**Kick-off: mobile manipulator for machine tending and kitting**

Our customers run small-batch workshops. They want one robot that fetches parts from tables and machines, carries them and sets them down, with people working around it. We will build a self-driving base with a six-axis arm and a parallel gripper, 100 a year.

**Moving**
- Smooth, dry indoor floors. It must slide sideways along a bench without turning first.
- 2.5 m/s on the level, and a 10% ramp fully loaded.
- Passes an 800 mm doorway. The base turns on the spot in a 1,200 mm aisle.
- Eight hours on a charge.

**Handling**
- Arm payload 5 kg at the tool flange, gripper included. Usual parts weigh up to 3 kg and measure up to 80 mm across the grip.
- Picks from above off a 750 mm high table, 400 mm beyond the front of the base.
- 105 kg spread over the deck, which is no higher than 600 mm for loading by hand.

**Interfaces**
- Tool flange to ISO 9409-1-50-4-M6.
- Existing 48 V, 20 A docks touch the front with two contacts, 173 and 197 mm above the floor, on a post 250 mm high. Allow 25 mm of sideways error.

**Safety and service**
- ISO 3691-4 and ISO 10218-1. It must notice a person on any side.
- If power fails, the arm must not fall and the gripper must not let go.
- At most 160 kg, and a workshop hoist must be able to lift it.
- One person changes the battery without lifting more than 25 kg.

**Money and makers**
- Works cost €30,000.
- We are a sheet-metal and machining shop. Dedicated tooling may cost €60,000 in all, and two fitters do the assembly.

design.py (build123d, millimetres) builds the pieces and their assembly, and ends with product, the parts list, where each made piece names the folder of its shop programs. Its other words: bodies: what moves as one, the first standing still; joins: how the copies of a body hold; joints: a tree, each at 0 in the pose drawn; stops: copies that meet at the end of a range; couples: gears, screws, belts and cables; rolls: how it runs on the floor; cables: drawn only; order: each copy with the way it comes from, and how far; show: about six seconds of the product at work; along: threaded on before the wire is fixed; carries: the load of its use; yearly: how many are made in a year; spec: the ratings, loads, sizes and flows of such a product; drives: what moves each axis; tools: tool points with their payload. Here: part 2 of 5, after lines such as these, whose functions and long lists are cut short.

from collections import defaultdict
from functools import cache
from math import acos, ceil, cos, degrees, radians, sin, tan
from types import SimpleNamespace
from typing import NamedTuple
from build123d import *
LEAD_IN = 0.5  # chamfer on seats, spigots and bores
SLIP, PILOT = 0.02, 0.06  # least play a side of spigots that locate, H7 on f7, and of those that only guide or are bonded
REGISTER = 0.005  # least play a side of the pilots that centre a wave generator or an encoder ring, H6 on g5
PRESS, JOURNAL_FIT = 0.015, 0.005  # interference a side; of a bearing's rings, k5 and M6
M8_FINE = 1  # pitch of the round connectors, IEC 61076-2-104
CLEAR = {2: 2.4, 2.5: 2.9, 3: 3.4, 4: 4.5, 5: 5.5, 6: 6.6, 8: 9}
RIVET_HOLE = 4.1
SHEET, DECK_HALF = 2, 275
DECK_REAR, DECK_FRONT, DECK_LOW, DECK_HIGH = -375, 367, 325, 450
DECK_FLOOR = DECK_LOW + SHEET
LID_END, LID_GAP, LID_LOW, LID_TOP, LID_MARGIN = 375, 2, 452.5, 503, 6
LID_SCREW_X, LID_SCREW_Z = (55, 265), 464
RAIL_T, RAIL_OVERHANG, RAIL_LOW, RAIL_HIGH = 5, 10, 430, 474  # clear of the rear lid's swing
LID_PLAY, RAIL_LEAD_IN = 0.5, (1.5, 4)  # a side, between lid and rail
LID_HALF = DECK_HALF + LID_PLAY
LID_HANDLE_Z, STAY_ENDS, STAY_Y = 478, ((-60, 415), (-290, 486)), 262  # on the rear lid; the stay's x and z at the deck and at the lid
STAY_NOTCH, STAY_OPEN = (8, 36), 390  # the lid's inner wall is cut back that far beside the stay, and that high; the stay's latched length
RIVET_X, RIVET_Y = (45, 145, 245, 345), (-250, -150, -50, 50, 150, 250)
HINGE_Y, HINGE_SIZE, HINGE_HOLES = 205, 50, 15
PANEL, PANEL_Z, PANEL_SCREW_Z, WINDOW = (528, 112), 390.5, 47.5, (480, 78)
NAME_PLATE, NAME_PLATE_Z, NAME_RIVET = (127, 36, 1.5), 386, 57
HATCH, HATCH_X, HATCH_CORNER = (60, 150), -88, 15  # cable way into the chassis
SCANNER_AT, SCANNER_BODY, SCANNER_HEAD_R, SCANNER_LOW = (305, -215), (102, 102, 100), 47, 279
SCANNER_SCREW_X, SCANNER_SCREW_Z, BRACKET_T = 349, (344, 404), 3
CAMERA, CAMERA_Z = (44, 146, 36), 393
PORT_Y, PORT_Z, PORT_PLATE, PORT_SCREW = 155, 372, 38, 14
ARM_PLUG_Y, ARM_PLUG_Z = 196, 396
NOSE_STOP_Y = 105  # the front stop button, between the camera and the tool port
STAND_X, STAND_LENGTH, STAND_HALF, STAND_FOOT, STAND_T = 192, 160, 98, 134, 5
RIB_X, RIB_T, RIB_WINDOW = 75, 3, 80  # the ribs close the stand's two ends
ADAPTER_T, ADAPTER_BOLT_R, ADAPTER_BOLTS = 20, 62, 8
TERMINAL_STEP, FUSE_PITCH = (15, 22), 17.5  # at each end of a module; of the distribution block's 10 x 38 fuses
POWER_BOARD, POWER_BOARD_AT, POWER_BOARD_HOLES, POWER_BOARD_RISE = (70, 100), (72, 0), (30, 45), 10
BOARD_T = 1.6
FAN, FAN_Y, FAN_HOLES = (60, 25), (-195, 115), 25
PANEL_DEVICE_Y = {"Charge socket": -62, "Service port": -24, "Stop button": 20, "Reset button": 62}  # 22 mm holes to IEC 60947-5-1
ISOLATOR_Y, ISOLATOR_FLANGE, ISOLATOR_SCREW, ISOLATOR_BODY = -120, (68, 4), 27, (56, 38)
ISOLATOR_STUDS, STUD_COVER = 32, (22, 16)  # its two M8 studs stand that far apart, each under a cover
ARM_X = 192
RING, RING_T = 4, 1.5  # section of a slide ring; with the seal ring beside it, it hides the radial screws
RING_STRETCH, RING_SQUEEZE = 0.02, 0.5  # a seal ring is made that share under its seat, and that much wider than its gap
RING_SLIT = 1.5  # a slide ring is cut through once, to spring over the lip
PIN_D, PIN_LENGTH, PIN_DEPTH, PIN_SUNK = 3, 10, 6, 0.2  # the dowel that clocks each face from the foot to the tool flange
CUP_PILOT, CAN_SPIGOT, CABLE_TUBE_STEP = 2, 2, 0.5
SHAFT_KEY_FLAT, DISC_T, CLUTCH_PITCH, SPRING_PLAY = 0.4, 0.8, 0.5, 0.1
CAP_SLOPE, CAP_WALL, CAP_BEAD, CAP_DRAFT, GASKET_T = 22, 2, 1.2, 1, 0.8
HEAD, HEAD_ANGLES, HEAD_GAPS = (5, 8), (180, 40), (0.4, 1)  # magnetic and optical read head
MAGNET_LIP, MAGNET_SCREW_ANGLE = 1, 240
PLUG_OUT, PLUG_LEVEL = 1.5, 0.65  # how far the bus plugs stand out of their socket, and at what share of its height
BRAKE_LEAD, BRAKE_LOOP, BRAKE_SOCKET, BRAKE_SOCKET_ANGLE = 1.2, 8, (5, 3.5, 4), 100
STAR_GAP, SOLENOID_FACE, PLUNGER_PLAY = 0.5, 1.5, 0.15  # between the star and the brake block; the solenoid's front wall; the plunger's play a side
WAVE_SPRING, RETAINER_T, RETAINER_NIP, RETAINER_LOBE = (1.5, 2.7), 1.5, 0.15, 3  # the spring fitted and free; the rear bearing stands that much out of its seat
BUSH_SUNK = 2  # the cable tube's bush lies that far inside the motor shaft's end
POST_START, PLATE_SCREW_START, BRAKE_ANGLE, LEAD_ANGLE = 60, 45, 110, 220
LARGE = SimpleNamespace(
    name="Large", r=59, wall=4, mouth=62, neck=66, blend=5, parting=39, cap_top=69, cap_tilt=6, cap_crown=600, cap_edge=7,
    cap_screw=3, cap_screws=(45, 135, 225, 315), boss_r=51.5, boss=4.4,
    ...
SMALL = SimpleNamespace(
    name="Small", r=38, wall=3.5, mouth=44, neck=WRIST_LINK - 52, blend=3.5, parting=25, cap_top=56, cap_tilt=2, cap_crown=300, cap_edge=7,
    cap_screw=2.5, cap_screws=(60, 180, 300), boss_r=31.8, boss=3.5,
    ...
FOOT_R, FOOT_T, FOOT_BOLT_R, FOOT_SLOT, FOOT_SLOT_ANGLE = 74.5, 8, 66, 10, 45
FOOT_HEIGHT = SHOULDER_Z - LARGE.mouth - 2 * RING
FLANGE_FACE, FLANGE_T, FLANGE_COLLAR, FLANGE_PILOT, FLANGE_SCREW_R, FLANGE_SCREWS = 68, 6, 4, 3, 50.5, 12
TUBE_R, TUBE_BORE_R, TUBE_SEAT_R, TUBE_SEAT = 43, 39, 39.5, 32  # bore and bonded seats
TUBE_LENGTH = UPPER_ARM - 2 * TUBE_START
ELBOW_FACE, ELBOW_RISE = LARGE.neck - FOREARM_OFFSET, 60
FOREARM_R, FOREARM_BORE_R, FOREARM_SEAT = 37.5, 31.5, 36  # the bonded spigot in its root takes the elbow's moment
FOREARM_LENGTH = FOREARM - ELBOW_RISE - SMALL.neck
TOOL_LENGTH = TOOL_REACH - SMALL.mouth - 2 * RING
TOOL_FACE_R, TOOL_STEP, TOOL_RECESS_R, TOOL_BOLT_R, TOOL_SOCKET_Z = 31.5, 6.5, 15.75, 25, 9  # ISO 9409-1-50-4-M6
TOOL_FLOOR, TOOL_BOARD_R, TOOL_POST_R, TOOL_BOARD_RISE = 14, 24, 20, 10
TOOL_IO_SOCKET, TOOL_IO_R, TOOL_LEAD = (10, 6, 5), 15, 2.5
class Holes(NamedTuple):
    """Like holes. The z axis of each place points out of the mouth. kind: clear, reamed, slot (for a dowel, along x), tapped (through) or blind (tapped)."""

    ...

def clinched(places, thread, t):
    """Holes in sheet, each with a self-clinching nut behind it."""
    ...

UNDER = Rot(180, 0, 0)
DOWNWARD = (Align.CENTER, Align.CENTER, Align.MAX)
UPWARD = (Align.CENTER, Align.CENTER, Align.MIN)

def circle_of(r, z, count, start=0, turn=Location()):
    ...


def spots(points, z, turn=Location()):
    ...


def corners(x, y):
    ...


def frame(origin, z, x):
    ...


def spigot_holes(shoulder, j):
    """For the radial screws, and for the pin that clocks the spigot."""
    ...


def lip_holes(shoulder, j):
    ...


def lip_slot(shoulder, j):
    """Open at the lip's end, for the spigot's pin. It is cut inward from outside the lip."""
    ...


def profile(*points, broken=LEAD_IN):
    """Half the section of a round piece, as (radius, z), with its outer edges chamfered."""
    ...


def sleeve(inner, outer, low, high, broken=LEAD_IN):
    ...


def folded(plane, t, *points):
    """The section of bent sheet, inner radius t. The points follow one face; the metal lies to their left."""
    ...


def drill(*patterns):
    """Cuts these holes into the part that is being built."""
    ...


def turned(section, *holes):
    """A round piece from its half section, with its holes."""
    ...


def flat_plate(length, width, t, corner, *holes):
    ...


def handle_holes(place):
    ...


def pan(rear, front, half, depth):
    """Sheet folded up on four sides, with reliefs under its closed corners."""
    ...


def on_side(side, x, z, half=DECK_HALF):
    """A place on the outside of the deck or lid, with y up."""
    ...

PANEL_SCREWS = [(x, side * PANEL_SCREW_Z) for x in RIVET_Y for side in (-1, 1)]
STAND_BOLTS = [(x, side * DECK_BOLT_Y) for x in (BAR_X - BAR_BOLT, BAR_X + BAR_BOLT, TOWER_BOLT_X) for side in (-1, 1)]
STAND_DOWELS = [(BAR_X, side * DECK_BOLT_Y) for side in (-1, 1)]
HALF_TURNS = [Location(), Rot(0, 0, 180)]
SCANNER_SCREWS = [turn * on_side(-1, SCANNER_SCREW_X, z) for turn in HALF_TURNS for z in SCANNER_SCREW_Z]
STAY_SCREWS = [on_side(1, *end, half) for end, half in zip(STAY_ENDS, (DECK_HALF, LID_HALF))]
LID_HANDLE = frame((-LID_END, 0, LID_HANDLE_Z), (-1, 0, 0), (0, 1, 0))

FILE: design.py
def make_hatch_trim():
    """A rubber channel over the hatch's edge."""
    wall, lap = 1.5, 4
    with BuildPart() as trim:
        for grown, low, high in ((lap, -wall, 0), (0, 0, SHEET), (lap, SHEET, SHEET + wall)):
            with BuildSketch(Plane.XY.offset(low)):
                RectangleRounded(HATCH[0] + 2 * grown, HATCH[1] + 2 * grown, HATCH_CORNER + grown)
                RectangleRounded(HATCH[0] - 2 * wall, HATCH[1] - 2 * wall, HATCH_CORNER - wall, mode=Mode.SUBTRACT)
            extrude(amount=high - low)
    return trim.part


RAIL_SPAN = LID_SCREW_X[1] - LID_SCREW_X[0]
RAIL_HOLES = Holes(spots([(side * RAIL_SPAN / 2, LID_SCREW_Z - (RAIL_LOW + RAIL_HIGH) / 2) for side in (-1, 1)], RAIL_T), 5, RAIL_T, "tapped")


def make_lid_rail():
    """Its top edge is bevelled, to lead the lid on."""
    length, top, (deep, high) = RAIL_SPAN + 2 * RAIL_OVERHANG, (RAIL_HIGH - RAIL_LOW) / 2, RAIL_LEAD_IN
    with BuildPart() as rail:
        add(flat_plate(length, 2 * top, RAIL_T, 4, RAIL_HOLES))
        with BuildSketch(Plane.YZ):
            Polygon((top, RAIL_T - deep), (top, RAIL_T), (top - high, RAIL_T))
        extrude(amount=length / 2, both=True, mode=Mode.SUBTRACT)
    return rail.part


def lid_rivets(arm):
    grid = [(x, y) for x in RIVET_X for y in RIVET_Y if not arm or (Vector(x, y) - Vector(ARM_X, 0)).length > FOOT_R + 10]
    return grid, [(HINGE_HOLES, side * HINGE_Y + y) for side in (-1, 1) for y in (-HINGE_HOLES, HINGE_HOLES)]


def lid_holes(arm, z):
    grid, hinges = lid_rivets(arm)
    return [Holes(spots(grid + hinges, z), RIVET_HOLE, SHEET)] + [Holes(spots([(ARM_X, 0)], z), 2 * FOOT_R + 2, SHEET)] * arm


def lid(arm):
    """Its top lies at z = 0."""
    top = LID_TOP - SHEET
    with BuildPart() as piece:
        add(pan(LID_GAP, LID_END, LID_HALF, top - LID_LOW), rotation=(180, 0, 0))
        drill(*lid_holes(arm, 0), Holes([on_side(side, x, LID_SCREW_Z - top, LID_HALF) for side in (-1, 1) for x in LID_SCREW_X], CLEAR[5], SHEET))
        if not arm:
            to_lid = HALF_TURNS[1] * Pos(0, 0, -top)
            with Locations(to_lid * Pos(-LID_GAP - SHEET / 2, LID_HALF - SHEET - 0.5, LID_LOW)):
                Box(SHEET, LID_HALF - SHEET - 0.5 - STAY_Y + STAY_NOTCH[0], STAY_NOTCH[1], align=(Align.CENTER, Align.MAX, Align.MIN), mode=Mode.SUBTRACT)
            drill(handle_holes(to_lid * LID_HANDLE), Holes([to_lid * STAY_SCREWS[1]], CLEAR[5], SHEET))
    return piece.part


def lid_top(arm):
    with BuildPart() as top:
        with BuildSketch():
            with Locations(((LID_GAP + LID_END - LID_MARGIN) / 2, 0)):
                RectangleRounded(LID_END - LID_MARGIN - LID_GAP, 2 * (DECK_HALF - LID_MARGIN), 2)
        extrude(amount=SHEET)
        drill(*lid_holes(arm, SHEET))
    return top.part


def make_front_lid():
    return lid(arm=True)


def make_rear_lid():
    return lid(arm=False)


def make_front_lid_top():
    return lid_top(arm=True)


def make_rear_lid_top():
    return lid_top(arm=False)


def make_lid_hinge():
    with BuildPart() as hinge:
        add(flat_plate(HINGE_SIZE, HINGE_SIZE, SHEET, 3, Holes(spots(corners(HINGE_HOLES, HINGE_HOLES), SHEET), RIVET_HOLE, SHEET)))
        with Locations((0, 0, 3.2)), GridLocations(1, HINGE_SIZE / 5, 1, 5):
            Cylinder(3, HINGE_SIZE / 5 - 0.6, rotation=(90, 0, 0))
    return hinge.part


STAY_THREADS = Holes([p * Pos(0, 0, -SHEET) for p in STAY_SCREWS], 5, 8, "blind")


def make_lid_stay():
    """Telescopic, on a pivot stud at each end. Drawn right out, it latches and holds the lid at 100 degrees."""
    low, high = [Vector(x, STAY_Y, z) for x, z in STAY_ENDS]
    length = (high - low).length
    with BuildPart() as stay:
        with Locations(Plane(low, z_dir=high - low)):
            Cylinder(4, 0.85 * length, align=UPWARD)
            Cylinder(2.5, length, align=UPWARD)
        for seat in STAY_THREADS.places:
            with Locations(seat):
                Cylinder(6, seat.position.Y - STAY_Y + 5, align=DOWNWARD)
        drill(STAY_THREADS)
    return stay.part


def make_name_plate():
    with BuildPart() as plate:
        with BuildSketch():
            SlotOverall(*NAME_PLATE[:2])
        extrude(amount=NAME_PLATE[2])
        drill(Holes(spots([(-NAME_RIVET, 0), (NAME_RIVET, 0)], NAME_PLATE[2]), RIVET_HOLE, NAME_PLATE[2]))
    return plate.part


CAMERA_SEAT = CAMERA_Z - CAMERA[2] / 2 - PANEL_Z  # in the nose panel's frame
CAMERA_SCREWS = [(x, CAMERA_SEAT - 16) for x in (-30, 30)]
PORTS = [(-PORT_Y, PORT_Z - PANEL_Z), (PORT_Y, 0)]
ARM_PLUG = (ARM_PLUG_Y, ARM_PLUG_Z - PANEL_Z)
NOSE_PANEL_HOLES = [clinched(spots(CAMERA_SCREWS, SHEET), 4, SHEET), clinched([Pos(port) * p for port in PORTS for p in spots(corners(PORT_SCREW, PORT_SCREW), SHEET)], 3, SHEET)]


def make_nose_panel():
    return flat_plate(*PANEL, SHEET, 3, Holes(spots(PANEL_SCREWS, SHEET), CLEAR[4], SHEET), *NOSE_PANEL_HOLES,
                      Holes(spots([*PORTS, ARM_PLUG, (NOSE_STOP_Y, 0)], SHEET), 22.5, SHEET), Holes(spots([(0, CAMERA_Z - PANEL_Z)], SHEET), 14, SHEET))


ISOLATOR_NUTS = clinched([Pos(-ISOLATOR_Y, 0) * p for p in spots(corners(ISOLATOR_SCREW, ISOLATOR_SCREW), SHEET)], 4, SHEET)


def make_rear_panel():
    fans = [(-y, 0) for y in FAN_Y]
    with BuildPart() as panel:
        add(flat_plate(*PANEL, SHEET, 3))
        with BuildSketch():
            for k, length in enumerate((30, 46, 52, 54, 52, 46, 30), -3):
                with Locations(*[(x, 7.5 * k) for x, _ in fans]):
                    SlotOverall(length, 4.5)
        extrude(amount=SHEET, mode=Mode.SUBTRACT)
        drill(Holes(spots(PANEL_SCREWS, SHEET) + [Pos(fan) * p for fan in fans for p in spots(corners(FAN_HOLES, FAN_HOLES), SHEET)], CLEAR[4], SHEET),
              Holes(spots([(-y, 0) for y in PANEL_DEVICE_Y.values()], SHEET), 22.5, SHEET), Holes(spots([(-ISOLATOR_Y, 0)], SHEET), ISOLATOR_BODY[0] + 1, SHEET), ISOLATOR_NUTS)
    return panel.part


def make_port_blank():
    return flat_plate(PORT_PLATE, PORT_PLATE, SHEET, 3, Holes(spots(corners(PORT_SCREW, PORT_SCREW), SHEET), CLEAR[3], SHEET))


STRAIGHT_PLUG, ANGLED_PLUG = Pos(5, 7, SHEET), Pos(-5, -6, 28)
TOOL_PLUG_ENDS = (STRAIGHT_PLUG * Pos(0, 0, 62), ANGLED_PLUG * Rot(45, 0, 0) * Pos(0, 0, 24))


def make_tool_port():
    """A flanged socket with the moulded plugs of the two tool cables, one straight and one angled."""
    with BuildPart() as port:
        add(make_port_blank())
        Cylinder(10.5, 14, align=DOWNWARD)
        with Locations(STRAIGHT_PLUG):
            add(turned(profile((0, 0), (7.5, 0), (7.5, 16), (6.5, 16), (6.5, 38), (5, 42), (4, 62), (0, 62), broken=0)))
        with Locations(ANGLED_PLUG):
            Cylinder(7.2, ANGLED_PLUG.position.Z - SHEET, align=DOWNWARD)
            Sphere(7.6)
            with Locations(Rot(45, 0, 0)):
                Cone(7.2, 4, 24, align=UPWARD)
    return port.part


def make_arm_plug():
    """A round panel socket with its angled plug; the cable leaves along y."""
    with BuildPart() as plug:
        revolve(profile((0, -14), (11, -14), (11, 0), (14, 0), (14, 4), (12, 4), (12, 12), (13.5, 12), (13.5, 28), (11.5, 28), (11.5, 74), (0, 74), broken=0), Axis.Z)
        with Locations(Pos(0, 0, 70) * Rot(-90, 0, 0)):
            add(turned(profile((0, -10), (9, -12), (12, -10), (12, 18), (13.5, 18), (13.5, 23), (11, 23), (11, 25), (13, 25), (13, 38), (9, 43), (0, 43), broken=0)))
    return plug.part


def panel_device(head, behind):
    """A device for a 22 mm panel hole: its head's outline, and its length behind the panel."""
    return turned(profile((0, -behind), (9.5, -behind), (9.5, -12), (11, -12), (11, 0), *head, broken=0))


def make_stop_button():
    return panel_device([(15, 0), (15, 8), (9, 8), (9, 16), (20, 18), (20, 24), (14, 29), (0, 30)], 45)


def make_reset_button():
    return panel_device([(14, 0), (14, 7), (11, 7), (11, 9), (0, 9)], 40)


def make_service_port():
    return panel_device([(15, 0), (15, 3), (13, 3), (13, 11), (0, 11)], 30)


def make_charge_socket():
    return panel_device([(16, 0), (16, 3), (14, 3), (14, 14), (0, 14)], 30)


def make_isolator():
    (side, t), (d, length) = ISOLATOR_FLANGE, ISOLATOR_BODY
    with BuildPart() as switch:
        add(flat_plate(side, side, t, 6, Holes(spots(corners(ISOLATOR_SCREW, ISOLATOR_SCREW), t), CLEAR[4], t)))
        revolve(profile((0, -length), (d / 2, -length), (d / 2, t), (24, t + 8), (0, t + 8), broken=0), Axis.Z)
        with Locations((0, 0, t + 8)):
            Box(10, 44, 14, align=UPWARD)
        with Locations((0, 0, -length)), GridLocations(ISOLATOR_STUDS, 1, 2, 1):
            Cylinder(STUD_COVER[0] / 2, STUD_COVER[1], align=DOWNWARD)
    return switch.part


FAN_THREADS = Holes(spots(corners(FAN_HOLES, FAN_HOLES), 0), 4, 10, "tapped")


def make_fan():
    with BuildPart() as fan:
        with BuildSketch():
            RectangleRounded(FAN[0], FAN[0], 4)
            Circle(FAN[0] / 2 - 2, mode=Mode.SUBTRACT)
            Circle(12)
        extrude(amount=-FAN[1])
        with Locations((0, 0, -FAN[1] / 2)), PolarLocations(20, 7):
            Box(18, 14, 1.2, rotation=(40, 0, 0))
        drill(FAN_THREADS)
    return fan.part


CAMERA_THREAD = Holes([frame((0, 0, CAMERA[0] / 2), (0, -1, 0), (1, 0, 0))], 6, 8, "blind")


def make_camera_bracket():
    """In the nose panel's frame, from the camera's seat."""
    with BuildPart() as bracket:
        extrude(folded(Plane.YZ, SHEET, (-24, 0), (0, 0), (0, CAMERA[0] - 8)), 40, both=True)
        drill(Holes(spots([(x, y - CAMERA_SEAT) for x, y in CAMERA_SCREWS], SHEET), CLEAR[4], SHEET), Holes([Pos(0, -SHEET, 1) * p for p in CAMERA_THREAD.places], CLEAR[6], SHEET))
    return bracket.part


def make_camera():
    depth, width, height = CAMERA
    with BuildPart() as camera:
        with Locations((0, height / 2, 0)):
            Box(width, height, depth, align=UPWARD)
        fillet(camera.edges(), 2)
        with BuildSketch(Plane.XY.offset(depth)):
            with Locations((-52, height / 2), (52, height / 2)):
                RectangleRounded(24, 24, 3)
            with Locations((0, height - 10)):
                Circle(2)
        extrude(amount=-1.5, mode=Mode.SUBTRACT)
        with Locations(*spots([(-52, height / 2), (52, height / 2)], depth - 1.5)):
            Hole(6, 1)
        drill(CAMERA_THREAD)
    return camera.part


SCANNER_THREADS = Holes([frame((SCANNER_BODY[0] / 2, y, DECK_FLOOR + 50), (1, 0, 0), (0, 1, 0)) for y in (-30, 30)], 5, 8, "blind")
BRACKET_HOLES = Holes([Pos(0, SHEET) * Pos(SCANNER_AT).inverse() * p for p in SCANNER_SCREWS[:2]], 3, BRACKET_T, "tapped")


def make_scanner():
    """Hung head down: the body in the deck, the optics under it."""
    with BuildPart() as scanner:
        with BuildSketch(Plane.XY.offset(DECK_FLOOR + 3)):
            RectangleRounded(*SCANNER_BODY[:2], 10)
        extrude(amount=SCANNER_BODY[2])
        r, low = SCANNER_HEAD_R, SCANNER_LOW
        revolve(profile((0, low), (r - 2, low), (r, low + 2), (r, low + 18), (r - 3, low + 19), (35, DECK_LOW - 6), (r - 1, DECK_LOW - 4), (r - 1, DECK_FLOOR + 3), (0, DECK_FLOOR + 3), broken=0), Axis.Z)
        drill(SCANNER_THREADS)
    return scanner.part


def make_scanner_bracket():
    wall, front = SHEET - DECK_HALF - SCANNER_AT[1], SCANNER_BODY[0] / 2 + BRACKET_T
    with BuildPart() as bracket:
        extrude(folded(Plane.XY.offset(SCANNER_SCREW_Z[0] - 10), BRACKET_T, (SCANNER_SCREW_X - SCANNER_AT[0] - 14, wall), (front, wall), (front, 42)), SCANNER_SCREW_Z[1] - SCANNER_SCREW_Z[0] + 20, dir=(0, 0, 1))
        drill(BRACKET_HOLES, Holes([p * Pos(0, 0, BRACKET_T) for p in SCANNER_THREADS.places], CLEAR[5], BRACKET_T))
    return bracket.part


STAND_HEIGHT = LID_TOP - ADAPTER_T - DECK_FLOOR


def adapter_bolts(z):
    return circle_of(ADAPTER_BOLT_R, z, ADAPTER_BOLTS, 180 / ADAPTER_BOLTS)


def foot_dowels(z):
    return circle_of(FOOT_BOLT_R, z, 2, FOOT_SLOT_ANGLE + 90)


def stand_feet(points):
    return spots([(x - STAND_X, y) for x, y in points], STAND_T)


def dowel_pair(places, d, t):
    """A reamed hole, which locates; and a slot that points at it, which only clocks."""
    hole, slot = places
    return Holes([hole], d + SLIP, t, "reamed"), Holes([frame(slot.position, (0, 0, 1), hole.position - slot.position)], d + 2 * SLIP, t, "slot")


STAND_TOP_DOWELS, STAND_FOOT_DOWELS = dowel_pair(foot_dowels(STAND_HEIGHT), 8, STAND_T), dowel_pair(stand_feet(STAND_DOWELS), 6, STAND_T)


def make_arm_stand():
    half = [(STAND_FOOT, 0), (STAND_HALF - STAND_T, 0), (STAND_HALF - STAND_T, STAND_HEIGHT - STAND_T)]
    with BuildPart() as stand:
        extrude(folded(Plane.YZ, STAND_T, *[(-y, z) for y, z in half], *half[::-1]), STAND_LENGTH / 2, both=True)
        drill(Holes(adapter_bolts(STAND_HEIGHT), CLEAR[8], STAND_T), Holes(stand_feet(STAND_BOLTS), CLEAR[6], STAND_T), *STAND_TOP_DOWELS, *STAND_FOOT_DOWELS)
    return stand.part


def make_stand_rib():
    """Its y is the height above the deck's floor; its corners clear the stand's bends."""
    low, top = 2 * STAND_T, STAND_HEIGHT - STAND_T
    with BuildPart() as rib:
        with BuildSketch() as outline:
            with Locations((0, (low + top) / 2)):
                Rectangle(2 * (STAND_HALF - STAND_T), top - low)
                chamfer(outline.vertices().group_by(Axis.Y)[-1], STAND_T + 2)
                Circle(RIB_WINDOW / 2, mode=Mode.SUBTRACT)
        extrude(amount=RIB_T)
    return rib.part


BASE_PLUG = Rot(0, 0, FOOT_SLOT_ANGLE) * Pos(28, 0, 0)
ADAPTER_HOLES = [
    Holes(circle_of(FOOT_BOLT_R, 0, 4), 8, ADAPTER_T, "tapped"),
    Holes(adapter_bolts(0), CLEAR[8], ADAPTER_T, counterbore=(15, 9)),
    Holes(foot_dowels(0), 8, ADAPTER_T, "reamed"),
]


def make_arm_adapter():
    return turned(sleeve(0, FOOT_R, -ADAPTER_T, 0), *ADAPTER_HOLES)


def make_base_connector():
    """The arm's cable ends in it; the three cores of the first joint plug into its inner face."""
    return flat_plate(18, 16, 12, 2)


def make_foot_grommet():
    """Grips the arm's cable in the foot's slot, which squeezes it by a tenth; its collar stands inside the foot. z runs outward."""
    with BuildPart() as grommet:
        Box(FOOT_SLOT + 1, FOOT_SLOT + 1, 13, align=UPWARD)
        with Locations((0, 1.5)):
            Box(FOOT_SLOT + 5, FOOT_SLOT + 3, 3, align=DOWNWARD)
        Cylinder(3.3, 30, mode=Mode.SUBTRACT)
    return grommet.part


def din_rail(size):
    half = [(17.5, 6.5), (13.5, 6.5), (13.5, 0)]
    inner = [(12.5, 1), (12.5, 7.5), (17.5, 7.5)]
    with BuildPart() as rail:
        with BuildSketch(Plane.XZ):
            Polygon(*half[::-1], *inner[::-1], *[(-x, z) for x, z in inner + half])
        extrude(amount=size.length / 2, both=True)
        drill(Holes(spots([(0, y) for y in size.screws], 1), CLEAR[4], 1))
    return rail.part


def rail_module(width, length, height):
    """A module that clips over the rail's flanges, with a terminal step at each end."""
    end, riser, tread = length / 2, length / 2 - TERMINAL_STEP[0], height - TERMINAL_STEP[1]
    half = [(17.5, 7.5), (17.5, 6.5), (16.8, 6.5), (18.5, 4), (end, 4), (end, tread), (riser, tread), (riser, height)]
    with BuildPart() as module:
        with BuildSketch(Plane.XZ):
            Polygon(*half, *[(-x, z) for x, z in half[::-1]])
        extrude(amount=width / 2, both=True)
    return module.part


def make_power_board():
    return flat_plate(*POWER_BOARD, BOARD_T, 3, Holes(spots(corners(*POWER_BOARD_HOLES), BOARD_T), 2.7, BOARD_T))


# ================================================================ arm joints
def neck_frame(j):
    return frame((j.neck, 0, 0), (1, 0, 0), (0, 0, 1))


def lip_frame(j):
    return Pos(0, 0, -j.mouth - 2 * RING)


def parting(j, lift=0):
    """The slanted plane on which the cap sits, highest over the neck."""
    return Plane(Pos(0, 0, j.parting) * Rot(0, -CAP_SLOPE, 0)).offset(lift)


def boss_tops(j):
    """The flat seats of the cap's pillars, just under the slanted plane."""
    at = [Vector(j.boss_r, 0).rotate(Axis.Z, angle) for angle in j.cap_screws]
    return [Pos(p.X, p.Y, round(j.parting + (p.X - j.boss - 1) * tan(radians(CAP_SLOPE)) - 0.5, 1)) for p in at]


@cache
def housing_skin(r, blend, low, high, reach):
    """Barrel and neck, blended into a tee."""
    with BuildPart() as skin:
        with Locations((0, 0, low)):
            Cylinder(r, high - low, align=UPWARD, rotation=(0, 0, 180))
        with BuildSketch(Plane.YZ):
            with Locations(Rot(0, 0, 90)):
                Circle(r - 0.6)
        extrude(amount=reach)
        fillet(skin.edges(Select.NEW).filter_by(lambda e: e.geom_type not in (GeomType.LINE, GeomType.CIRCLE)), blend)
    return skin.part


def housing_room(j, stock, flanged, low, high, reach):
    """The hollow of a housing. With stock, the machined faces keep that much metal."""
    inner, neck_wall = j.r - j.wall, FLANGE_FACE - 13 if flanged else j.neck - j.wall - 1
    with BuildPart() as room:
        with BuildSketch(Plane.YZ):
            Circle(inner - 0.6)
        extrude(amount=neck_wall)
        with BuildSketch(Plane.YZ):
            Circle(j.neck_bore - 2 * flanged)
        extrude(amount=reach)
        with Locations((0, 0, j.shoulder[1])):
            Cylinder(j.r, j.r, align=DOWNWARD, mode=Mode.SUBTRACT)
        revolve(profile((0, low), (j.gear_r - stock, low), (j.gear_r - stock, j.shoulder[0] - stock), (j.can_r + 0.3 - stock, j.shoulder[0] - stock),
                        (j.can_r + 0.3 - stock, j.shoulder[1]), (inner, j.shoulder[1]), (inner, high), (0, high), broken=0), Axis.Z)
        for angle, top in zip(j.cap_screws, boss_tops(j)):
            with BuildSketch(Plane.XY.offset(top.position.Z - 12)):
                with Locations(Rot(0, 0, angle) * Pos(j.boss_r + j.r / 2, 0)):
                    SlotCenterToCenter(j.r, 2 * j.boss)
            extrude(amount=14, mode=Mode.SUBTRACT)
    return room.part


def housing_holes(j):
    return [Holes(circle_of(j.gear_screw_r, j.shoulder[0], j.gear_screws, 180 / j.gear_screws, UNDER), j.gear_screw, j.shoulder[1] - j.shoulder[0], "tapped"),
            Holes(boss_tops(j), j.cap_screw, 7, "blind")]


NECK_FACE = frame((FLANGE_FACE, 0, 0), (1, 0, 0), (0, 0, 1))
NECK_HOLES = [Holes([NECK_FACE * p for p in circle_of(FLANGE_SCREW_R, 0, FLANGE_SCREWS, 15)], 4, 7.5, "blind"), Holes([NECK_FACE * Pos(FLANGE_SCREW_R, 0)], PIN_D, PIN_DEPTH + 1, "reamed")]


def neck_end(j, flanged):
    return FLANGE_FACE if flanged else j.neck + j.spigot


def housing(j, flanged=False):
    """The cast tee. Its neck ends in a spigot for the next joint's cup, or in a face for a tube flange."""
    end = neck_end(j, flanged)
    with BuildPart() as tee:
        add(housing_skin(j.r, j.blend, -j.mouth - 10, 2 * j.r, end + 10))
        split(bisect_by=Plane.XY.offset(-j.mouth))
        split(bisect_by=parting(j), keep=Keep.BOTTOM)
        split(bisect_by=Plane.YZ.offset(end if flanged else j.neck), keep=Keep.BOTTOM)
        if flanged:
            with Locations(frame((end, 0, 0), (1, 0, 0), (0, 0, 1))):
                Cylinder(j.neck_bore, FLANGE_PILOT + 1, align=DOWNWARD, mode=Mode.SUBTRACT)
        else:
            with Locations(neck_frame(j)):
                add(turned(sleeve(0, j.spigot_r - SLIP, -1, j.spigot)))
        add(housing_room(j, 0, flanged, -j.mouth, 2 * j.r, end), mode=Mode.SUBTRACT)
        with Locations((0, 0, -j.mouth)):
            Cone(j.gear_r + LEAD_IN, j.gear_r - LEAD_IN, 2 * LEAD_IN, align=UPWARD, mode=Mode.SUBTRACT)
        with Locations(*boss_tops(j)):
            Cylinder(j.boss + 0.5, 20, align=UPWARD, mode=Mode.SUBTRACT)
        drill(*housing_holes(j), *NECK_HOLES if flanged else spigot_holes(neck_frame(j), j))
    return tee.part


def make_base_housing():
    return housing(LARGE)


def make_arm_housing():
    return housing(LARGE, flanged=True)


def make_wrist_housing():
    return housing(SMALL)


def cap_form(j, inset):
    """The cap's drafted skirt and crowned top, that far inside its outer face."""
    with BuildPart() as form:
        high = j.cap_top + 20
        base = j.r + j.parting * tan(radians(CAP_DRAFT)) / 2 - inset
        Cone(base, base - high * tan(radians(CAP_DRAFT)), high, align=UPWARD)
        with Locations(Pos(0, 0, j.cap_top) * Rot(0, -j.cap_tilt, 0) * Pos(0, 0, -j.cap_crown) * Rot(90, 0, 0)):
            Sphere(j.cap_crown - inset, rotation=(0, 0, -90), mode=Mode.INTERSECT)
        fillet(form.faces().filter_by(GeomType.SPHERE)[0].edges(), j.cap_edge - inset)
    return form.part


def cap_outside(j):
    with BuildPart() as bead:
        high = j.cap_top + 20
        base = j.r + j.parting * tan(radians(CAP_DRAFT)) / 2 + CAP_BEAD
        Cone(base, base - high * tan(radians(CAP_DRAFT)), high, align=UPWARD)
        split(bisect_by=parting(j, GASKET_T + 2.5), keep=Keep.BOTTOM)
    with BuildPart() as outside:
        add([cap_form(j, 0), bead.part])
        split(bisect_by=parting(j, GASKET_T))
    return outside.part


CAP_SEAT, CAP_WASHER = 2.5, 0.5  # plastic under a cap screw's head, and the washer that seals it


def cap_room(j):
    """The inside of the cap, round the pillars that stand against its skirt."""
    with BuildPart() as room:
        add(cap_form(j, CAP_WALL))
        for angle, top in zip(j.cap_screws, boss_tops(j)):
            for rise in (0, 70):
                with BuildSketch(Plane(top * Rot(0, 0, angle)).offset(rise)):
                    r = j.boss + rise * tan(radians(0.6))
                    with BuildLine():
                        CenterArc((0, 0), r, 90, 180)
                        Polyline((0, r), (9, r - 2), (9, 2 - r), (0, -r))
                    make_face()
            loft(ruled=True, mode=Mode.SUBTRACT)
    return room.part


def cap_feet(j):
    """The pillars' ends, which stand under the cap's rim and locate it."""
    with BuildPart() as feet:
        with Locations(*boss_tops(j)):
            Cone(j.boss - 0.15, j.boss - 0.05, 10, align=UPWARD)
        split(bisect_by=parting(j, GASKET_T + 0.5), keep=Keep.BOTTOM)
    return feet.part


def cap_wells(j):
    head = 0.92 * j.cap_screw + 0.1
    hole = CLEAR[j.cap_screw] / 2
    well = turned(profile((0, 0), (hole, 0), (hole, CAP_SEAT), (head, CAP_SEAT), (head + 70 * tan(radians(0.5)), CAP_SEAT + 70), (0, CAP_SEAT + 70), broken=0))
    return [top * well for top in boss_tops(j)]


def cap(j):
    with BuildPart() as piece:
        add(cap_outside(j))
        add(cap_room(j), mode=Mode.SUBTRACT)
        add(cap_feet(j))
        add(cap_wells(j), mode=Mode.SUBTRACT)
    return piece.part


def cap_gasket(j):
    """Sheet of 1 mm, which the cap squeezes by a fifth when its pillars seat."""
    stretch, inner = 1 / cos(radians(CAP_SLOPE)), j.boss_r + j.boss + 0.5
    with BuildPart() as gasket:
        with BuildSketch():
            Ellipse(j.r * stretch, j.r)
            Ellipse(inner * stretch, inner, mode=Mode.SUBTRACT)
        extrude(amount=1)
    return gasket.part


def cap_washer(j):
    return turned(sleeve(j.cap_screw / 2 + 0.1, SOCKET_HEAD[j.cap_screw] / 2, 0, CAP_WASHER, broken=0))


def cup_pin(j, z):
    """Between two of the cup's screws, facing down."""
    return circle_of(j.cup_screw_r, z, 1, 180 / j.cup_screws, UNDER)


def cup_holes(j):
    t = j.output - j.cup_floor
    return [Holes(circle_of(j.cup_screw_r, j.cup_floor, j.cup_screws, 0, UNDER), CLEAR[j.cup_screw], t), Holes(cup_pin(j, j.cup_floor), PIN_D + 2 * SLIP, t, "slot"), lip_holes(lip_frame(j), j)]


def seal_floor(j):
    """In the cup: the seat of the seal on the shaft's nose, and of the cable tube's shoulder."""
    return j.output + CUP_PILOT - j.nose_seal[2]


def output_cup(j):
    end, lip, top = -j.mouth - 2 * RING, -j.mouth - 0.2, j.output + CUP_PILOT
    pilot, seal_r, bore = j.spline_r - SLIP, j.nose_seal[1] / 2, j.tube_r - CABLE_TUBE_STEP
    with BuildPart() as cup:
        revolve(profile((j.spigot_r, end), (j.lip_r, end), (j.lip_r, lip), (j.cup_r, lip), (j.cup_r, j.output), (pilot, j.output), (pilot, top), (seal_r, top), (seal_r, seal_floor(j)),
                        (bore, seal_floor(j)), (bore, j.cup_floor), (j.spigot_r, j.cup_floor), broken=0.3), Axis.Z)
        extrude(lip_slot(lip_frame(j), j), j.lip_r - j.spigot_r + 2, mode=Mode.SUBTRACT)
        drill(*cup_holes(j))
    return cup.part


def cable_tube(j):
    """Ground tube. Its stepped end is bonded into the cup; its tip runs in the motor shaft's bush, and carries the output encoder's ring."""
    step_r, top = j.tube_r - CABLE_TUBE_STEP - SLIP, j.magnet[1] - MAGNET_LIP
    return turned(profile((j.tube_bore, j.cup_floor), (step_r, j.cup_floor), (step_r, seal_floor(j)), (j.tube_r, seal_floor(j)), (j.tube_r, top), (j.tube_bore, top), broken=0.3))


def bush_floor(j):
    return j.disc_top - BUSH_SUNK - j.tube_bush[1]

def tube_bush(j):
    """It runs dry, so that no oil comes near the code disc."""
    outside, length = j.tube_bush
    return turned(sleeve(j.tube_r + SLIP, outside / 2 + PRESS, bush_floor(j), bush_floor(j) + length, broken=0.3))


def spline_holes(j):
    return Holes(circle_of(j.cup_screw_r, j.output, j.cup_screws, 0, UNDER), j.cup_screw, 8, "blind")


def race(j, r):
    """The vee in which the crossed rollers run."""
    middle = (j.ring_low + j.gear_back) / 2 - 2
    return [(r, middle - 2), (r + 2, middle), (r, middle + 2)]


def circular_spline(j):
    top = j.gear_back - 4
    return turned(profile((j.spline_r, j.output), (j.race_r, j.output), *race(j, j.race_r), (j.race_r, top), (j.spline_r, top)), spline_holes(j), Holes(cup_pin(j, j.output), PIN_D, PIN_DEPTH, "reamed"))


def flexspline(j):
    """The hat-shaped flexspline with the outer ring of the output bearing. The register in its back centres the motor."""
    r, bore, outside, floor = j.spline_r - 0.1, j.race_r + 0.04, j.gear_r - PILOT, j.gear_back - CAN_SPIGOT - 0.5
    return turned(profile((r - 0.6, j.wave[0]), (r, j.wave[0]), (r, floor - 1), (bore, floor - 1), *race(j, bore)[::-1], (bore, j.ring_low), (outside, j.ring_low),
                          (outside, j.gear_back), (j.race_r, j.gear_back), (j.race_r, floor), (r - 0.6, floor)),
                  Holes(circle_of(j.gear_screw_r, j.gear_back, j.gear_screws, 180 / j.gear_screws), CLEAR[j.gear_screw], j.gear_back - j.ring_low))


def wave_generator(j):
    with BuildPart() as cam:
        revolve(sleeve(j.shaft_end_r, j.spline_r - 0.75, *j.wave), Axis.Z)
        with Locations((j.shaft_end_r - SHAFT_KEY_FLAT + SLIP, 0, j.wave[0] + LEAD_IN)):
            Box(2, j.shaft_end_r, j.wave[1] - j.wave[0] - 2 * LEAD_IN, align=(Align.MIN, Align.CENTER, Align.MIN))
    return cam.part


def can_holes(j):
    return [Holes(circle_of(j.gear_screw_r, j.shoulder[0], j.gear_screws, 180 / j.gear_screws), CLEAR[j.gear_screw], j.shoulder[0] - j.gear_back),
            Holes(circle_of((j.can_r + j.stator_r) / 2, j.can_end, 3, PLATE_SCREW_START), j.plate_screw, 7, "blind")]


def spring_floor(j):
    """In the can's nose: the wave spring's seat, with the shaft seal 1 beyond it."""
    return j.bearing_z[0] - WAVE_SPRING[0]


def can_nose(j):
    return spring_floor(j) - j.seal[2] - 2


def motor_can(j):
    """Carries the stator. Its nose reaches into the flexspline with the shaft seal and the front bearing, which floats on a wave spring.
    Its spigot enters the reducer's register, and with the bearing plate's pilot holds the wave generator on the reducer's axis."""
    seat, seal_r, nose = j.bearing[1] / 2 + REGISTER, j.seal[1] / 2, can_nose(j)
    floor, spigot, face = j.bearing_z[0] + j.bearing[2], j.race_r - REGISTER, j.gear_back - CAN_SPIGOT
    hub = j.bearing[1] / 2 + 3
    return turned(profile((seal_r, nose), (hub, nose), (hub, face), (spigot, face), (spigot, j.gear_back), (j.gear_r - PILOT, j.gear_back), (j.gear_r - PILOT, j.shoulder[0]),
                          (j.can_r, j.shoulder[0]), (j.can_r, j.can_end), (j.stator_r, j.can_end), (j.stator_r, j.stator[0]), (j.stator_r - 2, j.stator[0]), (j.stator_r - 2, floor), (seat, floor),
                          (seat, spring_floor(j)), (seal_r, spring_floor(j))), *can_holes(j))


def wave_spring(j):
    return turned(sleeve(j.seal[1] / 2, j.bearing[1] / 2 - 0.25, 0, WAVE_SPRING[0], broken=0))


def rear_bearing(j):
    return j.bearing_z[1] + RETAINER_NIP


def shaft_tip(j):
    return seal_floor(j) + 0.5


def motor_shaft(j):
    """Ground where the bearings, the seals and the wave generator sit. Its nose runs in the cup's seal, which keeps the grease out of its bore. A flat keys the wave generator; the rear end is threaded for the clutch nut."""
    end_r, journal, seat = j.shaft_end_r + PRESS, j.bearing[0] / 2 + JOURNAL_FIT, j.shaft_r - SLIP
    front, collar, nose = j.bearing_z[0] + j.bearing[2], j.shaft_r + 1.5, j.nose_seal[0] / 2
    bush_r, bush_low = j.tube_bush[0] / 2, bush_floor(j)
    with BuildPart() as shaft:
        revolve(profile((j.shaft_bore, shaft_tip(j)), (nose, shaft_tip(j)), (nose, j.wave[0]), (end_r, j.wave[0]), (end_r, j.wave[1]), (journal, j.wave[1]), (journal, front), (seat, front),
                        (seat, j.rotor[0] - 2.5), (collar, j.rotor[0] - 2.5), (collar, j.rotor[0]), (seat, j.rotor[0]), (seat, rear_bearing(j)), (journal, rear_bearing(j)), (journal, j.star[0]),
                        (j.clutch_r, j.star[0]), (j.clutch_r, j.disc_top), (bush_r, j.disc_top), (bush_r, bush_low), (j.shaft_bore, bush_low), broken=0.3), Axis.Z)
        with Locations((j.shaft_end_r - SHAFT_KEY_FLAT, 0, j.wave[1])):
            Box(2, 2 * end_r, j.wave[1] - j.wave[0], align=(Align.MIN, Align.CENTER, Align.MAX), mode=Mode.SUBTRACT)
    return shaft.part


def stator(j):
    low, high = j.stator
    outside, winding = j.stator_r - PILOT, j.stator_r - 2.5
    return turned(profile((j.stator_bore, low), (outside, low), (outside, high - 3), (winding, high - 3), (winding, high), (j.stator_bore, high)))


def rotor(j):
    return turned(sleeve(j.shaft_r, j.stator_bore - 0.5, *j.rotor))


def ball_track(j, r):
    """The deep groove, by which one ring holds the other along the axis."""
    middle, half = j.bearing[2] / 2, j.bearing[2] / 5
    return [(r, middle - half), (r - half / 2, middle - half / 2), (r - half / 2, middle + half / 2), (r, middle + half)]


def bearing_inner(j):
    bore, r, width = j.bearing[0] / 2, j.bearing_inner_r, j.bearing[2]
    return turned(profile((bore, 0), (r, 0), *ball_track(j, r), (r, width), (bore, width), broken=0.3))


def bearing_outer(j):
    outside, r, width = j.bearing[1] / 2, j.bearing_inner_r + 0.03, j.bearing[2]
    return turned(profile((outside, 0), (r, 0), *ball_track(j, r), (r, width), (outside, width), broken=0.3))


def lip_seal(shaft, seat, width):
    """Its open side, which faces the grease, is at +z."""
    lip, outside = shaft / 2, seat / 2 + PRESS
    return turned(profile((lip + 1, 0), (outside, 0), (outside, width), (outside - 1, width), (outside - 1, 1), (lip + 1.5, 1), (lip + 1, width), (lip, width - 0.8), broken=0))


def brake_frame(j):
    """On the bearing plate, under the brake block's inner face, with x outward."""
    return Rot(0, 0, BRAKE_ANGLE) * Pos(j.star_tip + STAR_GAP, 0, j.plate_top)


def block_screws(j):
    """In the brake's frame, on top of the block."""
    (thick, _, high), (*_, apart) = j.brake_block, j.block_screw
    return spots([(thick / 2, -apart), (thick / 2, apart)], high)


def retainer_screws(j, z):
    return circle_of(j.bearing[1] / 2 + RETAINER_LOBE + 0.5, z, 3, POST_START)


def plate_holes(j):
    t = j.plate_top - j.can_end
    return [Holes(circle_of((j.can_r + j.stator_r) / 2, j.plate_top, 3, PLATE_SCREW_START), CLEAR[j.plate_screw], t),
            Holes(circle_of(j.post_r, j.plate_top, 3, POST_START), 2.5, t + 2, "tapped"),
            Holes(retainer_screws(j, j.plate_top), 2.5, t + 2, "tapped"),
            Holes([brake_frame(j) * p * Pos(0, 0, -j.brake_block[2]) for p in block_screws(j)], j.block_screw[0], t + 2, "tapped")]


def lead_slot(j):
    """The way for the stator's lead; its plug passes through."""
    return Rot(0, 0, LEAD_ANGLE) * Pos(j.lead_r, 0, j.plate_top) * Rot(0, 0, 90)


def bearing_plate(j):
    """Its bearing locates the shaft both ways, between this lip and the retainer."""
    seat, pilot, low, lip = j.bearing[1] / 2 - JOURNAL_FIT, j.stator_r - REGISTER, j.can_end - CAN_SPIGOT, rear_bearing(j)
    with BuildPart() as plate:
        revolve(profile((seat - 1.5, low), (pilot, low), (pilot, j.can_end), (j.can_r, j.can_end), (j.can_r, j.plate_top), (seat, j.plate_top), (seat, lip), (seat - 1.5, lip)), Axis.Z)
        with BuildSketch(Plane(lead_slot(j))):
            SlotOverall(*j.lead_slot)
        extrude(amount=low - j.plate_top, mode=Mode.SUBTRACT)
        drill(*plate_holes(j))
    return plate.part


def bearing_retainer(j):
    """Its three lobes are drawn down on the plate, and clamp the rear bearing's outer ring."""
    r = j.bearing[1] / 2
    with BuildPart() as ring:
        with BuildSketch() as outline:
            Circle(r + 2.5)
            with Locations(*retainer_screws(j, 0)):
                Circle(RETAINER_LOBE)
            fillet([v for v in outline.vertices() if abs(Vector(v).length - r - 2.5) < 0.01 and abs(v.Y) > 0.01], 1.5)
            Circle(r - 1.5, mode=Mode.SUBTRACT)
        extrude(amount=RETAINER_T)
        drill(Holes(retainer_screws(j, RETAINER_T), CLEAR[2.5], RETAINER_T))
    return ring.part


def star_wheel(j):
    with BuildPart() as wheel:
        with BuildSketch() as star:
            Circle(j.star_root)
            with PolarLocations(j.star_tip / 2, 4):
                RectangleRounded(j.star_tip, j.star_root / 3, 0.8)
            fillet([v for v in star.vertices() if abs(Vector(v).length - j.star_root) < 0.01], 1)
            Circle(j.clutch_r + 0.15, mode=Mode.SUBTRACT)
        extrude(amount=j.star[1] - j.star[0])
    return wheel.part


def friction_spring(j):
    """A disc spring, as fitted. It presses the star wheel on the shaft's shoulder, so that the star holds the arm but slips when the pin stops it at speed."""
    outside, bore, t = j.spring
    return turned(profile((outside / 2, 0), (outside / 2, t), (bore / 2, j.spring_fitted), (bore / 2, j.spring_fitted - t), broken=0))


def spring_top(j):
    return j.star[1] + j.spring_fitted + (j.springs - 1) * j.spring[2]


def clutch_nut(j):
    """Turned from hexagon bar. Set by its flats, which a thin spanner reaches under the code disc, then locked. Large: 750 N, slip at 2.4 N m, 240 at the joint. Small: 150 N, 0.32 N m, 32 at the joint."""
    low, seat, pilot, spigot = spring_top(j), j.disc_top - DISC_T, j.spring[1] / 2 - SPRING_PLAY, j.clutch_r + 1.5 - SLIP
    with BuildPart() as piece:
        revolve(profile((j.clutch_r, low - 0.6), (pilot, low - 0.6), (pilot, low), (j.clutch_r + 5.5, low), (j.clutch_r + 5.5, seat), (spigot, seat), (spigot, j.disc_top), (j.clutch_r, j.disc_top), broken=0), Axis.Z)
        with PolarLocations(j.nut_flats / 2, 6, 30):
            Box(j.clutch_r, j.nut_flats, j.disc_top, align=(Align.MIN, Align.CENTER, Align.MIN), mode=Mode.SUBTRACT)
    return piece.part


def code_disc(j):
    return turned(sleeve(j.clutch_r + 1.5, j.track_r + 1, j.disc_top - DISC_T, j.disc_top, broken=0))


def magnet_screw(j):
    return Holes(circle_of(j.magnet_r, j.magnet[0] + 2, 1, MAGNET_SCREW_ANGLE, Rot(0, 90, 0)), 2, j.magnet_r - j.tube_r + 0.3, "tapped")


def magnet_ring(j):
    """Two magnetic tracks on a steel hub. Its lip stops on the cable tube's end, and so sets the read head's gap."""
    (low, top), bore, lip = j.magnet, j.tube_r + REGISTER, j.tube_bore + 0.3
    return turned(profile((bore, low), (j.magnet_r, low), (j.magnet_r, top), (lip, top), (lip, top - MAGNET_LIP), (bore, top - MAGNET_LIP), broken=0.3), magnet_screw(j))


def head_place(j, optical):
    return Rot(0, 0, HEAD_ANGLES[optical]) * Pos(j.track_r if optical else j.head_r, 0, j.board)


def read_head(j, optical):
    """A cased module on six pins, soldered under the board."""
    with BuildPart() as head:
        with Locations(head_place(j, optical)):
            Box(*HEAD, j.board - (j.disc_top if optical else j.magnet[1]) - HEAD_GAPS[optical], align=DOWNWARD)
    return head.part


def pin_axis(j):
    """In the brake's frame, at the block's inner face, with z toward the shaft."""
    return frame((0, 0, sum(j.star) / 2 - j.plate_top), (-1, 0, 0), (0, 1, 0))


def solenoid_holes(j):
    """In the pin's frame, in the solenoid's face."""
    d, length, apart = j.solenoid_screw
    return Holes(spots([(-apart, 0), (apart, 0)], -j.brake_block[0]), d, length / 2 + 0.5, "blind")


def block_holes(j):
    (thick, _, high), d = j.brake_block, j.solenoid_screw[0]
    return [Holes(block_screws(j), CLEAR[j.block_screw[0]], high), Holes([pin_axis(j)], 2 * j.pin_r, thick, "reamed"),
            Holes(lifted(solenoid_holes(j).places, pin_axis(j), thick), CLEAR[d], thick, counterbore=(2 * d + 0.2, d + 0.2))]


def brake_block(j):
    """Guides the brake pin and takes its side load, 105 N in the large joint and 23 N in the small, so that the plunger only pulls."""
    with BuildPart() as block:
        Box(*j.brake_block, align=(Align.MIN, Align.CENTER, Align.MIN))
        drill(*block_holes(j))
    return block.part


def brake_solenoid(j):
    """In the pin's frame. Its 96 ohm coil gets 48 V for 0.1 s, 24 W: 1000 ampere-turns pull 5 N across the open gap in the large, 830 pull 3 N in the small. Then 0.5 W holds the plunger home."""
    (d, length), face, neck, room = j.solenoid, -j.brake_block[0], j.pin_r + PLUNGER_PLAY, j.plunger[0] / 2 + PLUNGER_PLAY
    front = face - SOLENOID_FACE
    back = front - j.pin_stroke - j.plunger[1]
    return turned(profile((neck, face), (d / 2, face), (d / 2, face - length), (0, face - length), (0, back), (room, back), (room, front), (neck, front), broken=0), solenoid_holes(j))


def brake_pin(j):
    """The plunger with its hardened rod, drawn pulled in, as it is while the arm has power. A spring in the solenoid throws it home in 4 ms, between two of the star's arms at full speed."""
    rod, (d, length), front = j.pin_r - SLIP, j.plunger, -j.brake_block[0] - SOLENOID_FACE - j.pin_stroke
    return turned(profile((0, 0), (rod, 0), (rod, front), (d / 2, front), (d / 2, front - length), (0, front - length), broken=0.3))


def power_pins(j):
    """In a bus socket: plus and minus. In the motor socket: the three phases."""
    length, width, _ = j.bus_socket
    return [(-length / 5, side * width / 4) for side in (-1, 1)], [(0, k * 0.32 * j.motor_socket[1]) for k in (1, 0, -1)]


def driver_board(j):
    bus, motor = power_pins(j)
    through = lambda places, pins: spots([tuple((place * Pos(pin)).position)[:2] for place in places for pin in pins], BOARD_T)
    with BuildPart() as board:
        with BuildSketch():
            Circle(j.board_r)
            Circle(j.tube_r, mode=Mode.SUBTRACT)
        extrude(amount=BOARD_T)
        drill(Holes(circle_of(j.post_r, BOARD_T, 3, POST_START), 2.7, BOARD_T), Holes(through(bus_sockets(j), bus), j.bus_pin, BOARD_T), Holes(through([motor_socket(j)], motor), j.motor_pin, BOARD_T))
    return board.part


def slide_ring(j):
    with BuildPart() as ring:
        revolve(sleeve(j.lip_r + 0.05, j.lip_r + RING_T, 0, RING, broken=0), Axis.Z)
        with Locations((-j.lip_r, 0)):
            Box(4 * RING_T, RING_SLIT, RING, align=UPWARD, mode=Mode.SUBTRACT)
    return ring.part


def seal_ring(j):
    """Drawn at its free bore and width. Greased, it presses on the housing's mouth."""
    return turned(sleeve(round(j.lip_r * (1 - RING_STRETCH) - 0.005, 2), j.lip_r + j.seal_ring_t, 0, RING + RING_SQUEEZE, broken=0))


def socket(size):
    """A keyed board socket with its plug; it stands on z = 0."""
    with BuildPart() as piece:
        Box(*size, align=UPWARD)
        with Locations((0, 0, size[2])):
            Box(size[0] / 2, size[1] / 4, 1.6, mode=Mode.SUBTRACT)
    return piece.part


def plug_pitch(j):
    return j.bus_socket[1] / 3


def bus_socket(j):
    """A board socket with a keyed plug of its own for each core, slim enough for the cable tube and for the gap beside the motor. They face +x."""
    length, _, height = j.bus_socket
    with BuildPart() as piece:
        add(socket(j.bus_socket))
        with Locations(Pos(length / 2, 0, PLUG_LEVEL * height) * Rot(0, 90, 0)), GridLocations(1, plug_pitch(j), 1, 3):
            Cylinder(j.plug / 2, PLUG_OUT, align=UPWARD)
    return piece.part


def bus_sockets(j):
    """On top of the board: the one that faces the cable tube, and the one that faces the neck."""
    top = Pos(0, 0, j.board + BOARD_T)
    return top * Pos(-j.bus_in_r - j.bus_socket[0] / 2, 0), top * Pos(j.bus_out_r - j.bus_socket[0] / 2, 0)


def motor_socket(j):
    return Rot(0, 0, LEAD_ANGLE) * Pos(j.lead_r, 0, j.board) * UNDER


def brake_socket(j):
    return Rot(0, 0, BRAKE_SOCKET_ANGLE) * Pos(*j.brake_socket_at, j.board) * UNDER


def make_large_cap():
    return cap(LARGE)


def make_large_cap_gasket():
    return cap_gasket(LARGE)


def make_large_output_cup():
    return output_cup(LARGE)


def make_large_cable_tube():
    return cable_tube(LARGE)


def make_large_motor_can():
    return motor_can(LARGE)


def make_large_motor_shaft():
    return motor_shaft(LARGE)


def make_large_bearing_plate():
    return bearing_plate(LARGE)


def make_large_bearing_retainer():
    return bearing_retainer(LARGE)


def make_large_brake_block():
    return brake_block(LARGE)


def make_large_clutch_nut():
    return clutch_nut(LARGE)


def make_large_star_wheel():
    return star_wheel(LARGE)


def make_large_driver_board():
    return driver_board(LARGE)


def make_large_seal_ring():
    return seal_ring(LARGE)


def make_large_slide_ring():
    return slide_ring(LARGE)


def make_small_cap():
    return cap(SMALL)


def make_small_cap_gasket():
    return cap_gasket(SMALL)


def make_small_output_cup():
    return output_cup(SMALL)


def make_small_cable_tube():
    return cable_tube(SMALL)


def make_small_motor_can():
    return motor_can(SMALL)


def make_small_motor_shaft():
    return motor_shaft(SMALL)


def make_small_bearing_plate():
    return bearing_plate(SMALL)


def make_small_bearing_retainer():
    return bearing_retainer(SMALL)


def make_small_brake_block():
    return brake_block(SMALL)


def make_small_clutch_nut():
    return clutch_nut(SMALL)


def make_small_star_wheel():
    return star_wheel(SMALL)


def make_small_driver_board():
    return driver_board(SMALL)


def make_small_seal_ring():
    return seal_ring(SMALL)


def make_small_slide_ring():
    return slide_ring(SMALL)


# ================================================================ arm links
FOOT_HOLES = [Holes(circle_of(FOOT_BOLT_R, FOOT_T, 4), 8.5, FOOT_T), *dowel_pair(foot_dowels(FOOT_T), 8, FOOT_T), *spigot_holes(Pos(0, 0, FOOT_HEIGHT), LARGE)]


def make_arm_foot():
    j = LARGE
    top = FOOT_HEIGHT + j.spigot
    with BuildPart() as foot:
        revolve(profile((j.neck_bore, 0), (FOOT_R, 0), (FOOT_R, FOOT_T), (j.r - 0.5, FOOT_T), (j.r - 0.5, FOOT_HEIGHT), (j.spigot_r - SLIP, FOOT_HEIGHT), (j.spigot_r - SLIP, top), (j.neck_bore, top)), Axis.Z)
        with Locations(Rot(0, 0, FOOT_SLOT_ANGLE) * Pos(FOOT_R, 0)):
            Box(FOOT_R, FOOT_SLOT, FOOT_SLOT, align=UPWARD, mode=Mode.SUBTRACT)
        drill(*FOOT_HOLES)
    return foot.part


FLANGE_HOLES = [Holes(circle_of(FLANGE_SCREW_R, FLANGE_T, FLANGE_SCREWS, 15), CLEAR[4], FLANGE_T), Holes(spots([(FLANGE_SCREW_R, 0)], FLANGE_T), PIN_D + 2 * SLIP, FLANGE_T, "slot")]
FLANGE_SHOULDER = FLANGE_T + FLANGE_COLLAR
FLANGE_BORE_R = TUBE_BORE_R - 3
# A cross pin in each end of the tube, on the side that faces the forearm, holds the two flanges in line
FLANGE_PIN_HOLE = Holes([frame((-TUBE_SEAT_R, 0, FLANGE_SHOULDER + TUBE_SEAT / 2), (-1, 0, 0), (0, 0, 1))], PIN_D, TUBE_SEAT_R - FLANGE_BORE_R + 0.5, "reamed")
TUBE_PIN_HOLES = Holes([frame((0, TUBE_R, end * (TUBE_LENGTH - TUBE_SEAT) / 2), (0, 1, 0), (0, 0, 1)) for end in (-1, 1)], PIN_D, TUBE_R - TUBE_SEAT_R + 0.5, "reamed")


def make_tube_flange():
    pilot, spigot, end = LARGE.neck_bore - SLIP, TUBE_SEAT_R - PILOT, FLANGE_SHOULDER + TUBE_SEAT
    return turned(profile((FLANGE_BORE_R, -FLANGE_PILOT), (pilot, -FLANGE_PILOT), (pilot, 0), (LARGE.r - 0.6, 0), (LARGE.r - 0.6, FLANGE_T), (TUBE_R + 3, FLANGE_T), (TUBE_R, FLANGE_SHOULDER),
                          (spigot, FLANGE_SHOULDER), (spigot, end), (FLANGE_BORE_R, end)), *FLANGE_HOLES, FLANGE_PIN_HOLE)


def make_upper_tube():
    half = TUBE_LENGTH / 2
    end = [(TUBE_R, half), (TUBE_SEAT_R, half), (TUBE_SEAT_R, half - TUBE_SEAT - 1), (TUBE_BORE_R, half - TUBE_SEAT - 1)]
    return turned(profile(*end, *[(r, -z) for r, z in end[::-1]]), TUBE_PIN_HOLES)


ELBOW_MOUTH = frame((0, -ELBOW_FACE, 0), (0, -1, 0), (0, 0, 1))
ELBOW_NECK = frame((0, 0, ELBOW_RISE), (0, 0, 1), (0, 1, 0))
ELBOW_HOLES = spigot_holes(ELBOW_MOUTH, LARGE) + spigot_holes(ELBOW_NECK, SMALL)
ELBOW_ROWS = (  # each round section's two ends in y and z: inside the bend, then outside
    ((-ELBOW_FACE, 58.4), (-ELBOW_FACE, -58.4)),
    ((-48.5, 58.4), (-33, -55)),
    ((-46, 58.4), (-14, -46)),
    ((-43.5, 58.5), (4, -31)),
    ((-41.5, 58.7), (19, -11)),
    ((-40, 59), (30, 12)),
    ((-38.7, 59.4), (36, 36)),
    ((-37.6, ELBOW_RISE), (37.6, ELBOW_RISE)),
)


def elbow_form(wall):
    """The bend from the elbow joint's size down to the forearm's, that far inside its outer face."""
    sections = []
    for k, (inside, outside) in enumerate(ELBOW_ROWS):
        inward = Vector(0, *inside) - Vector(0, *outside)
        ends = {0: Vector(0, 1, 1), len(ELBOW_ROWS) - 1: Vector(0, -1, -1)}
        a, b = Vector(0, *inside) + Vector(0, wall, -wall), Vector(0, *outside) + ends.get(k, inward.normalized()) * wall
        plane = Plane((a + b) / 2, x_dir=b - a, z_dir=Vector(1, 0, 0).cross(b - a))
        sections.append(Wire([Edge.make_circle((b - a).length / 2, plane, start, start + 90) for start in range(0, 360, 90)]))
    return Solid.make_loft(sections)


ELBOW_ENDS = ((ELBOW_MOUTH, LARGE, LARGE.spigot), (ELBOW_NECK, SMALL, FOREARM_SEAT))  # shoulder, size and length of each spigot


def elbow_room(beyond):
    with BuildPart() as room:
        add(elbow_form(LARGE.wall))
        for end, j, length in ELBOW_ENDS:
            with Locations(end * Pos(0, 0, -LARGE.wall)):
                Cylinder(j.neck_bore, LARGE.wall + length + beyond, align=UPWARD)
    return room.part


def make_elbow():
    with BuildPart() as elbow:
        add(elbow_form(0))
        for end, j, length in ELBOW_ENDS:
            with Locations(end):
                add(turned(sleeve(0, j.spigot_r - SLIP, -1, length)))
        add(elbow_room(0), mode=Mode.SUBTRACT)
        drill(*ELBOW_HOLES)
    return elbow.part


FOREARM_ENDS = [Pos(0, 0, -FOREARM_LENGTH / 2), UNDER * Pos(0, 0, -FOREARM_LENGTH / 2)]
FOREARM_HOLES = [lip_holes(end, SMALL) for end in FOREARM_ENDS]


def make_forearm_tube():
    j, half = SMALL, FOREARM_LENGTH / 2
    end = [(FOREARM_R, half - 2 * RING), (j.lip_r, half - 2 * RING), (j.lip_r, half), (j.spigot_r, half), (j.spigot_r, half - FOREARM_SEAT - 1), (FOREARM_BORE_R, half - FOREARM_SEAT - 1)]
    with BuildPart() as tube:
        revolve(profile(*end, *[(r, -z) for r, z in end[::-1]], broken=0.3), Axis.Z)
        for shoulder in FOREARM_ENDS:
            extrude(lip_slot(shoulder, j), j.lip_r - j.spigot_r + 2, mode=Mode.SUBTRACT)
        drill(*FOREARM_HOLES)
    return tube.part


TOOL_SHOULDER = UNDER * Pos(0, 0, TOOL_LENGTH)  # the flange's face lies at z = 0
TOOL_SOCKET = frame((0, FOREARM_R - 1, TOOL_SOCKET_Z - TOOL_LENGTH), (0, 1, 0), (1, 0, 0))
TOOL_FACE_HOLES = [Holes(circle_of(TOOL_BOLT_R, 0, 4, 45), 6, 8, "blind"), Holes(spots([(0, TOOL_BOLT_R)], 0), 6, 6.5, "reamed")]
TOOL_SIDE_HOLES = [*spigot_holes(TOOL_SHOULDER, SMALL), Holes([TOOL_SOCKET * Pos(0, 0, 1)], 8, FOREARM_R - SMALL.neck_bore + 1, "tapped", fine=M8_FINE)]
TOOL_POSTS = Holes(circle_of(TOOL_POST_R, -TOOL_FLOOR, 3, 0, UNDER), 2.5, 6, "blind")
TOOL_BOARD = UNDER * Pos(0, 0, TOOL_FLOOR + TOOL_BOARD_RISE)  # its top faces the wrist
TOOL_BUS, TOOL_IO = Pos(-SMALL.bus_in_r - SMALL.bus_socket[0] / 2, 0, BOARD_T), Pos(0, -TOOL_IO_R) * UNDER  # its two sockets


def make_tool_flange():
    j, shoulder = SMALL, -TOOL_LENGTH
    return turned(profile((0, -6), (TOOL_RECESS_R, -6), (TOOL_RECESS_R, 0), (TOOL_FACE_R, 0), (TOOL_FACE_R, -TOOL_STEP), (FOREARM_R, -TOOL_STEP), (FOREARM_R, shoulder), (j.spigot_r - SLIP, shoulder),
                          (j.spigot_r - SLIP, shoulder - j.spigot), (j.neck_bore, shoulder - j.spigot), (j.neck_bore, -TOOL_FLOOR), (0, -TOOL_FLOOR)), *TOOL_FACE_HOLES, *TOOL_SIDE_HOLES, TOOL_POSTS)
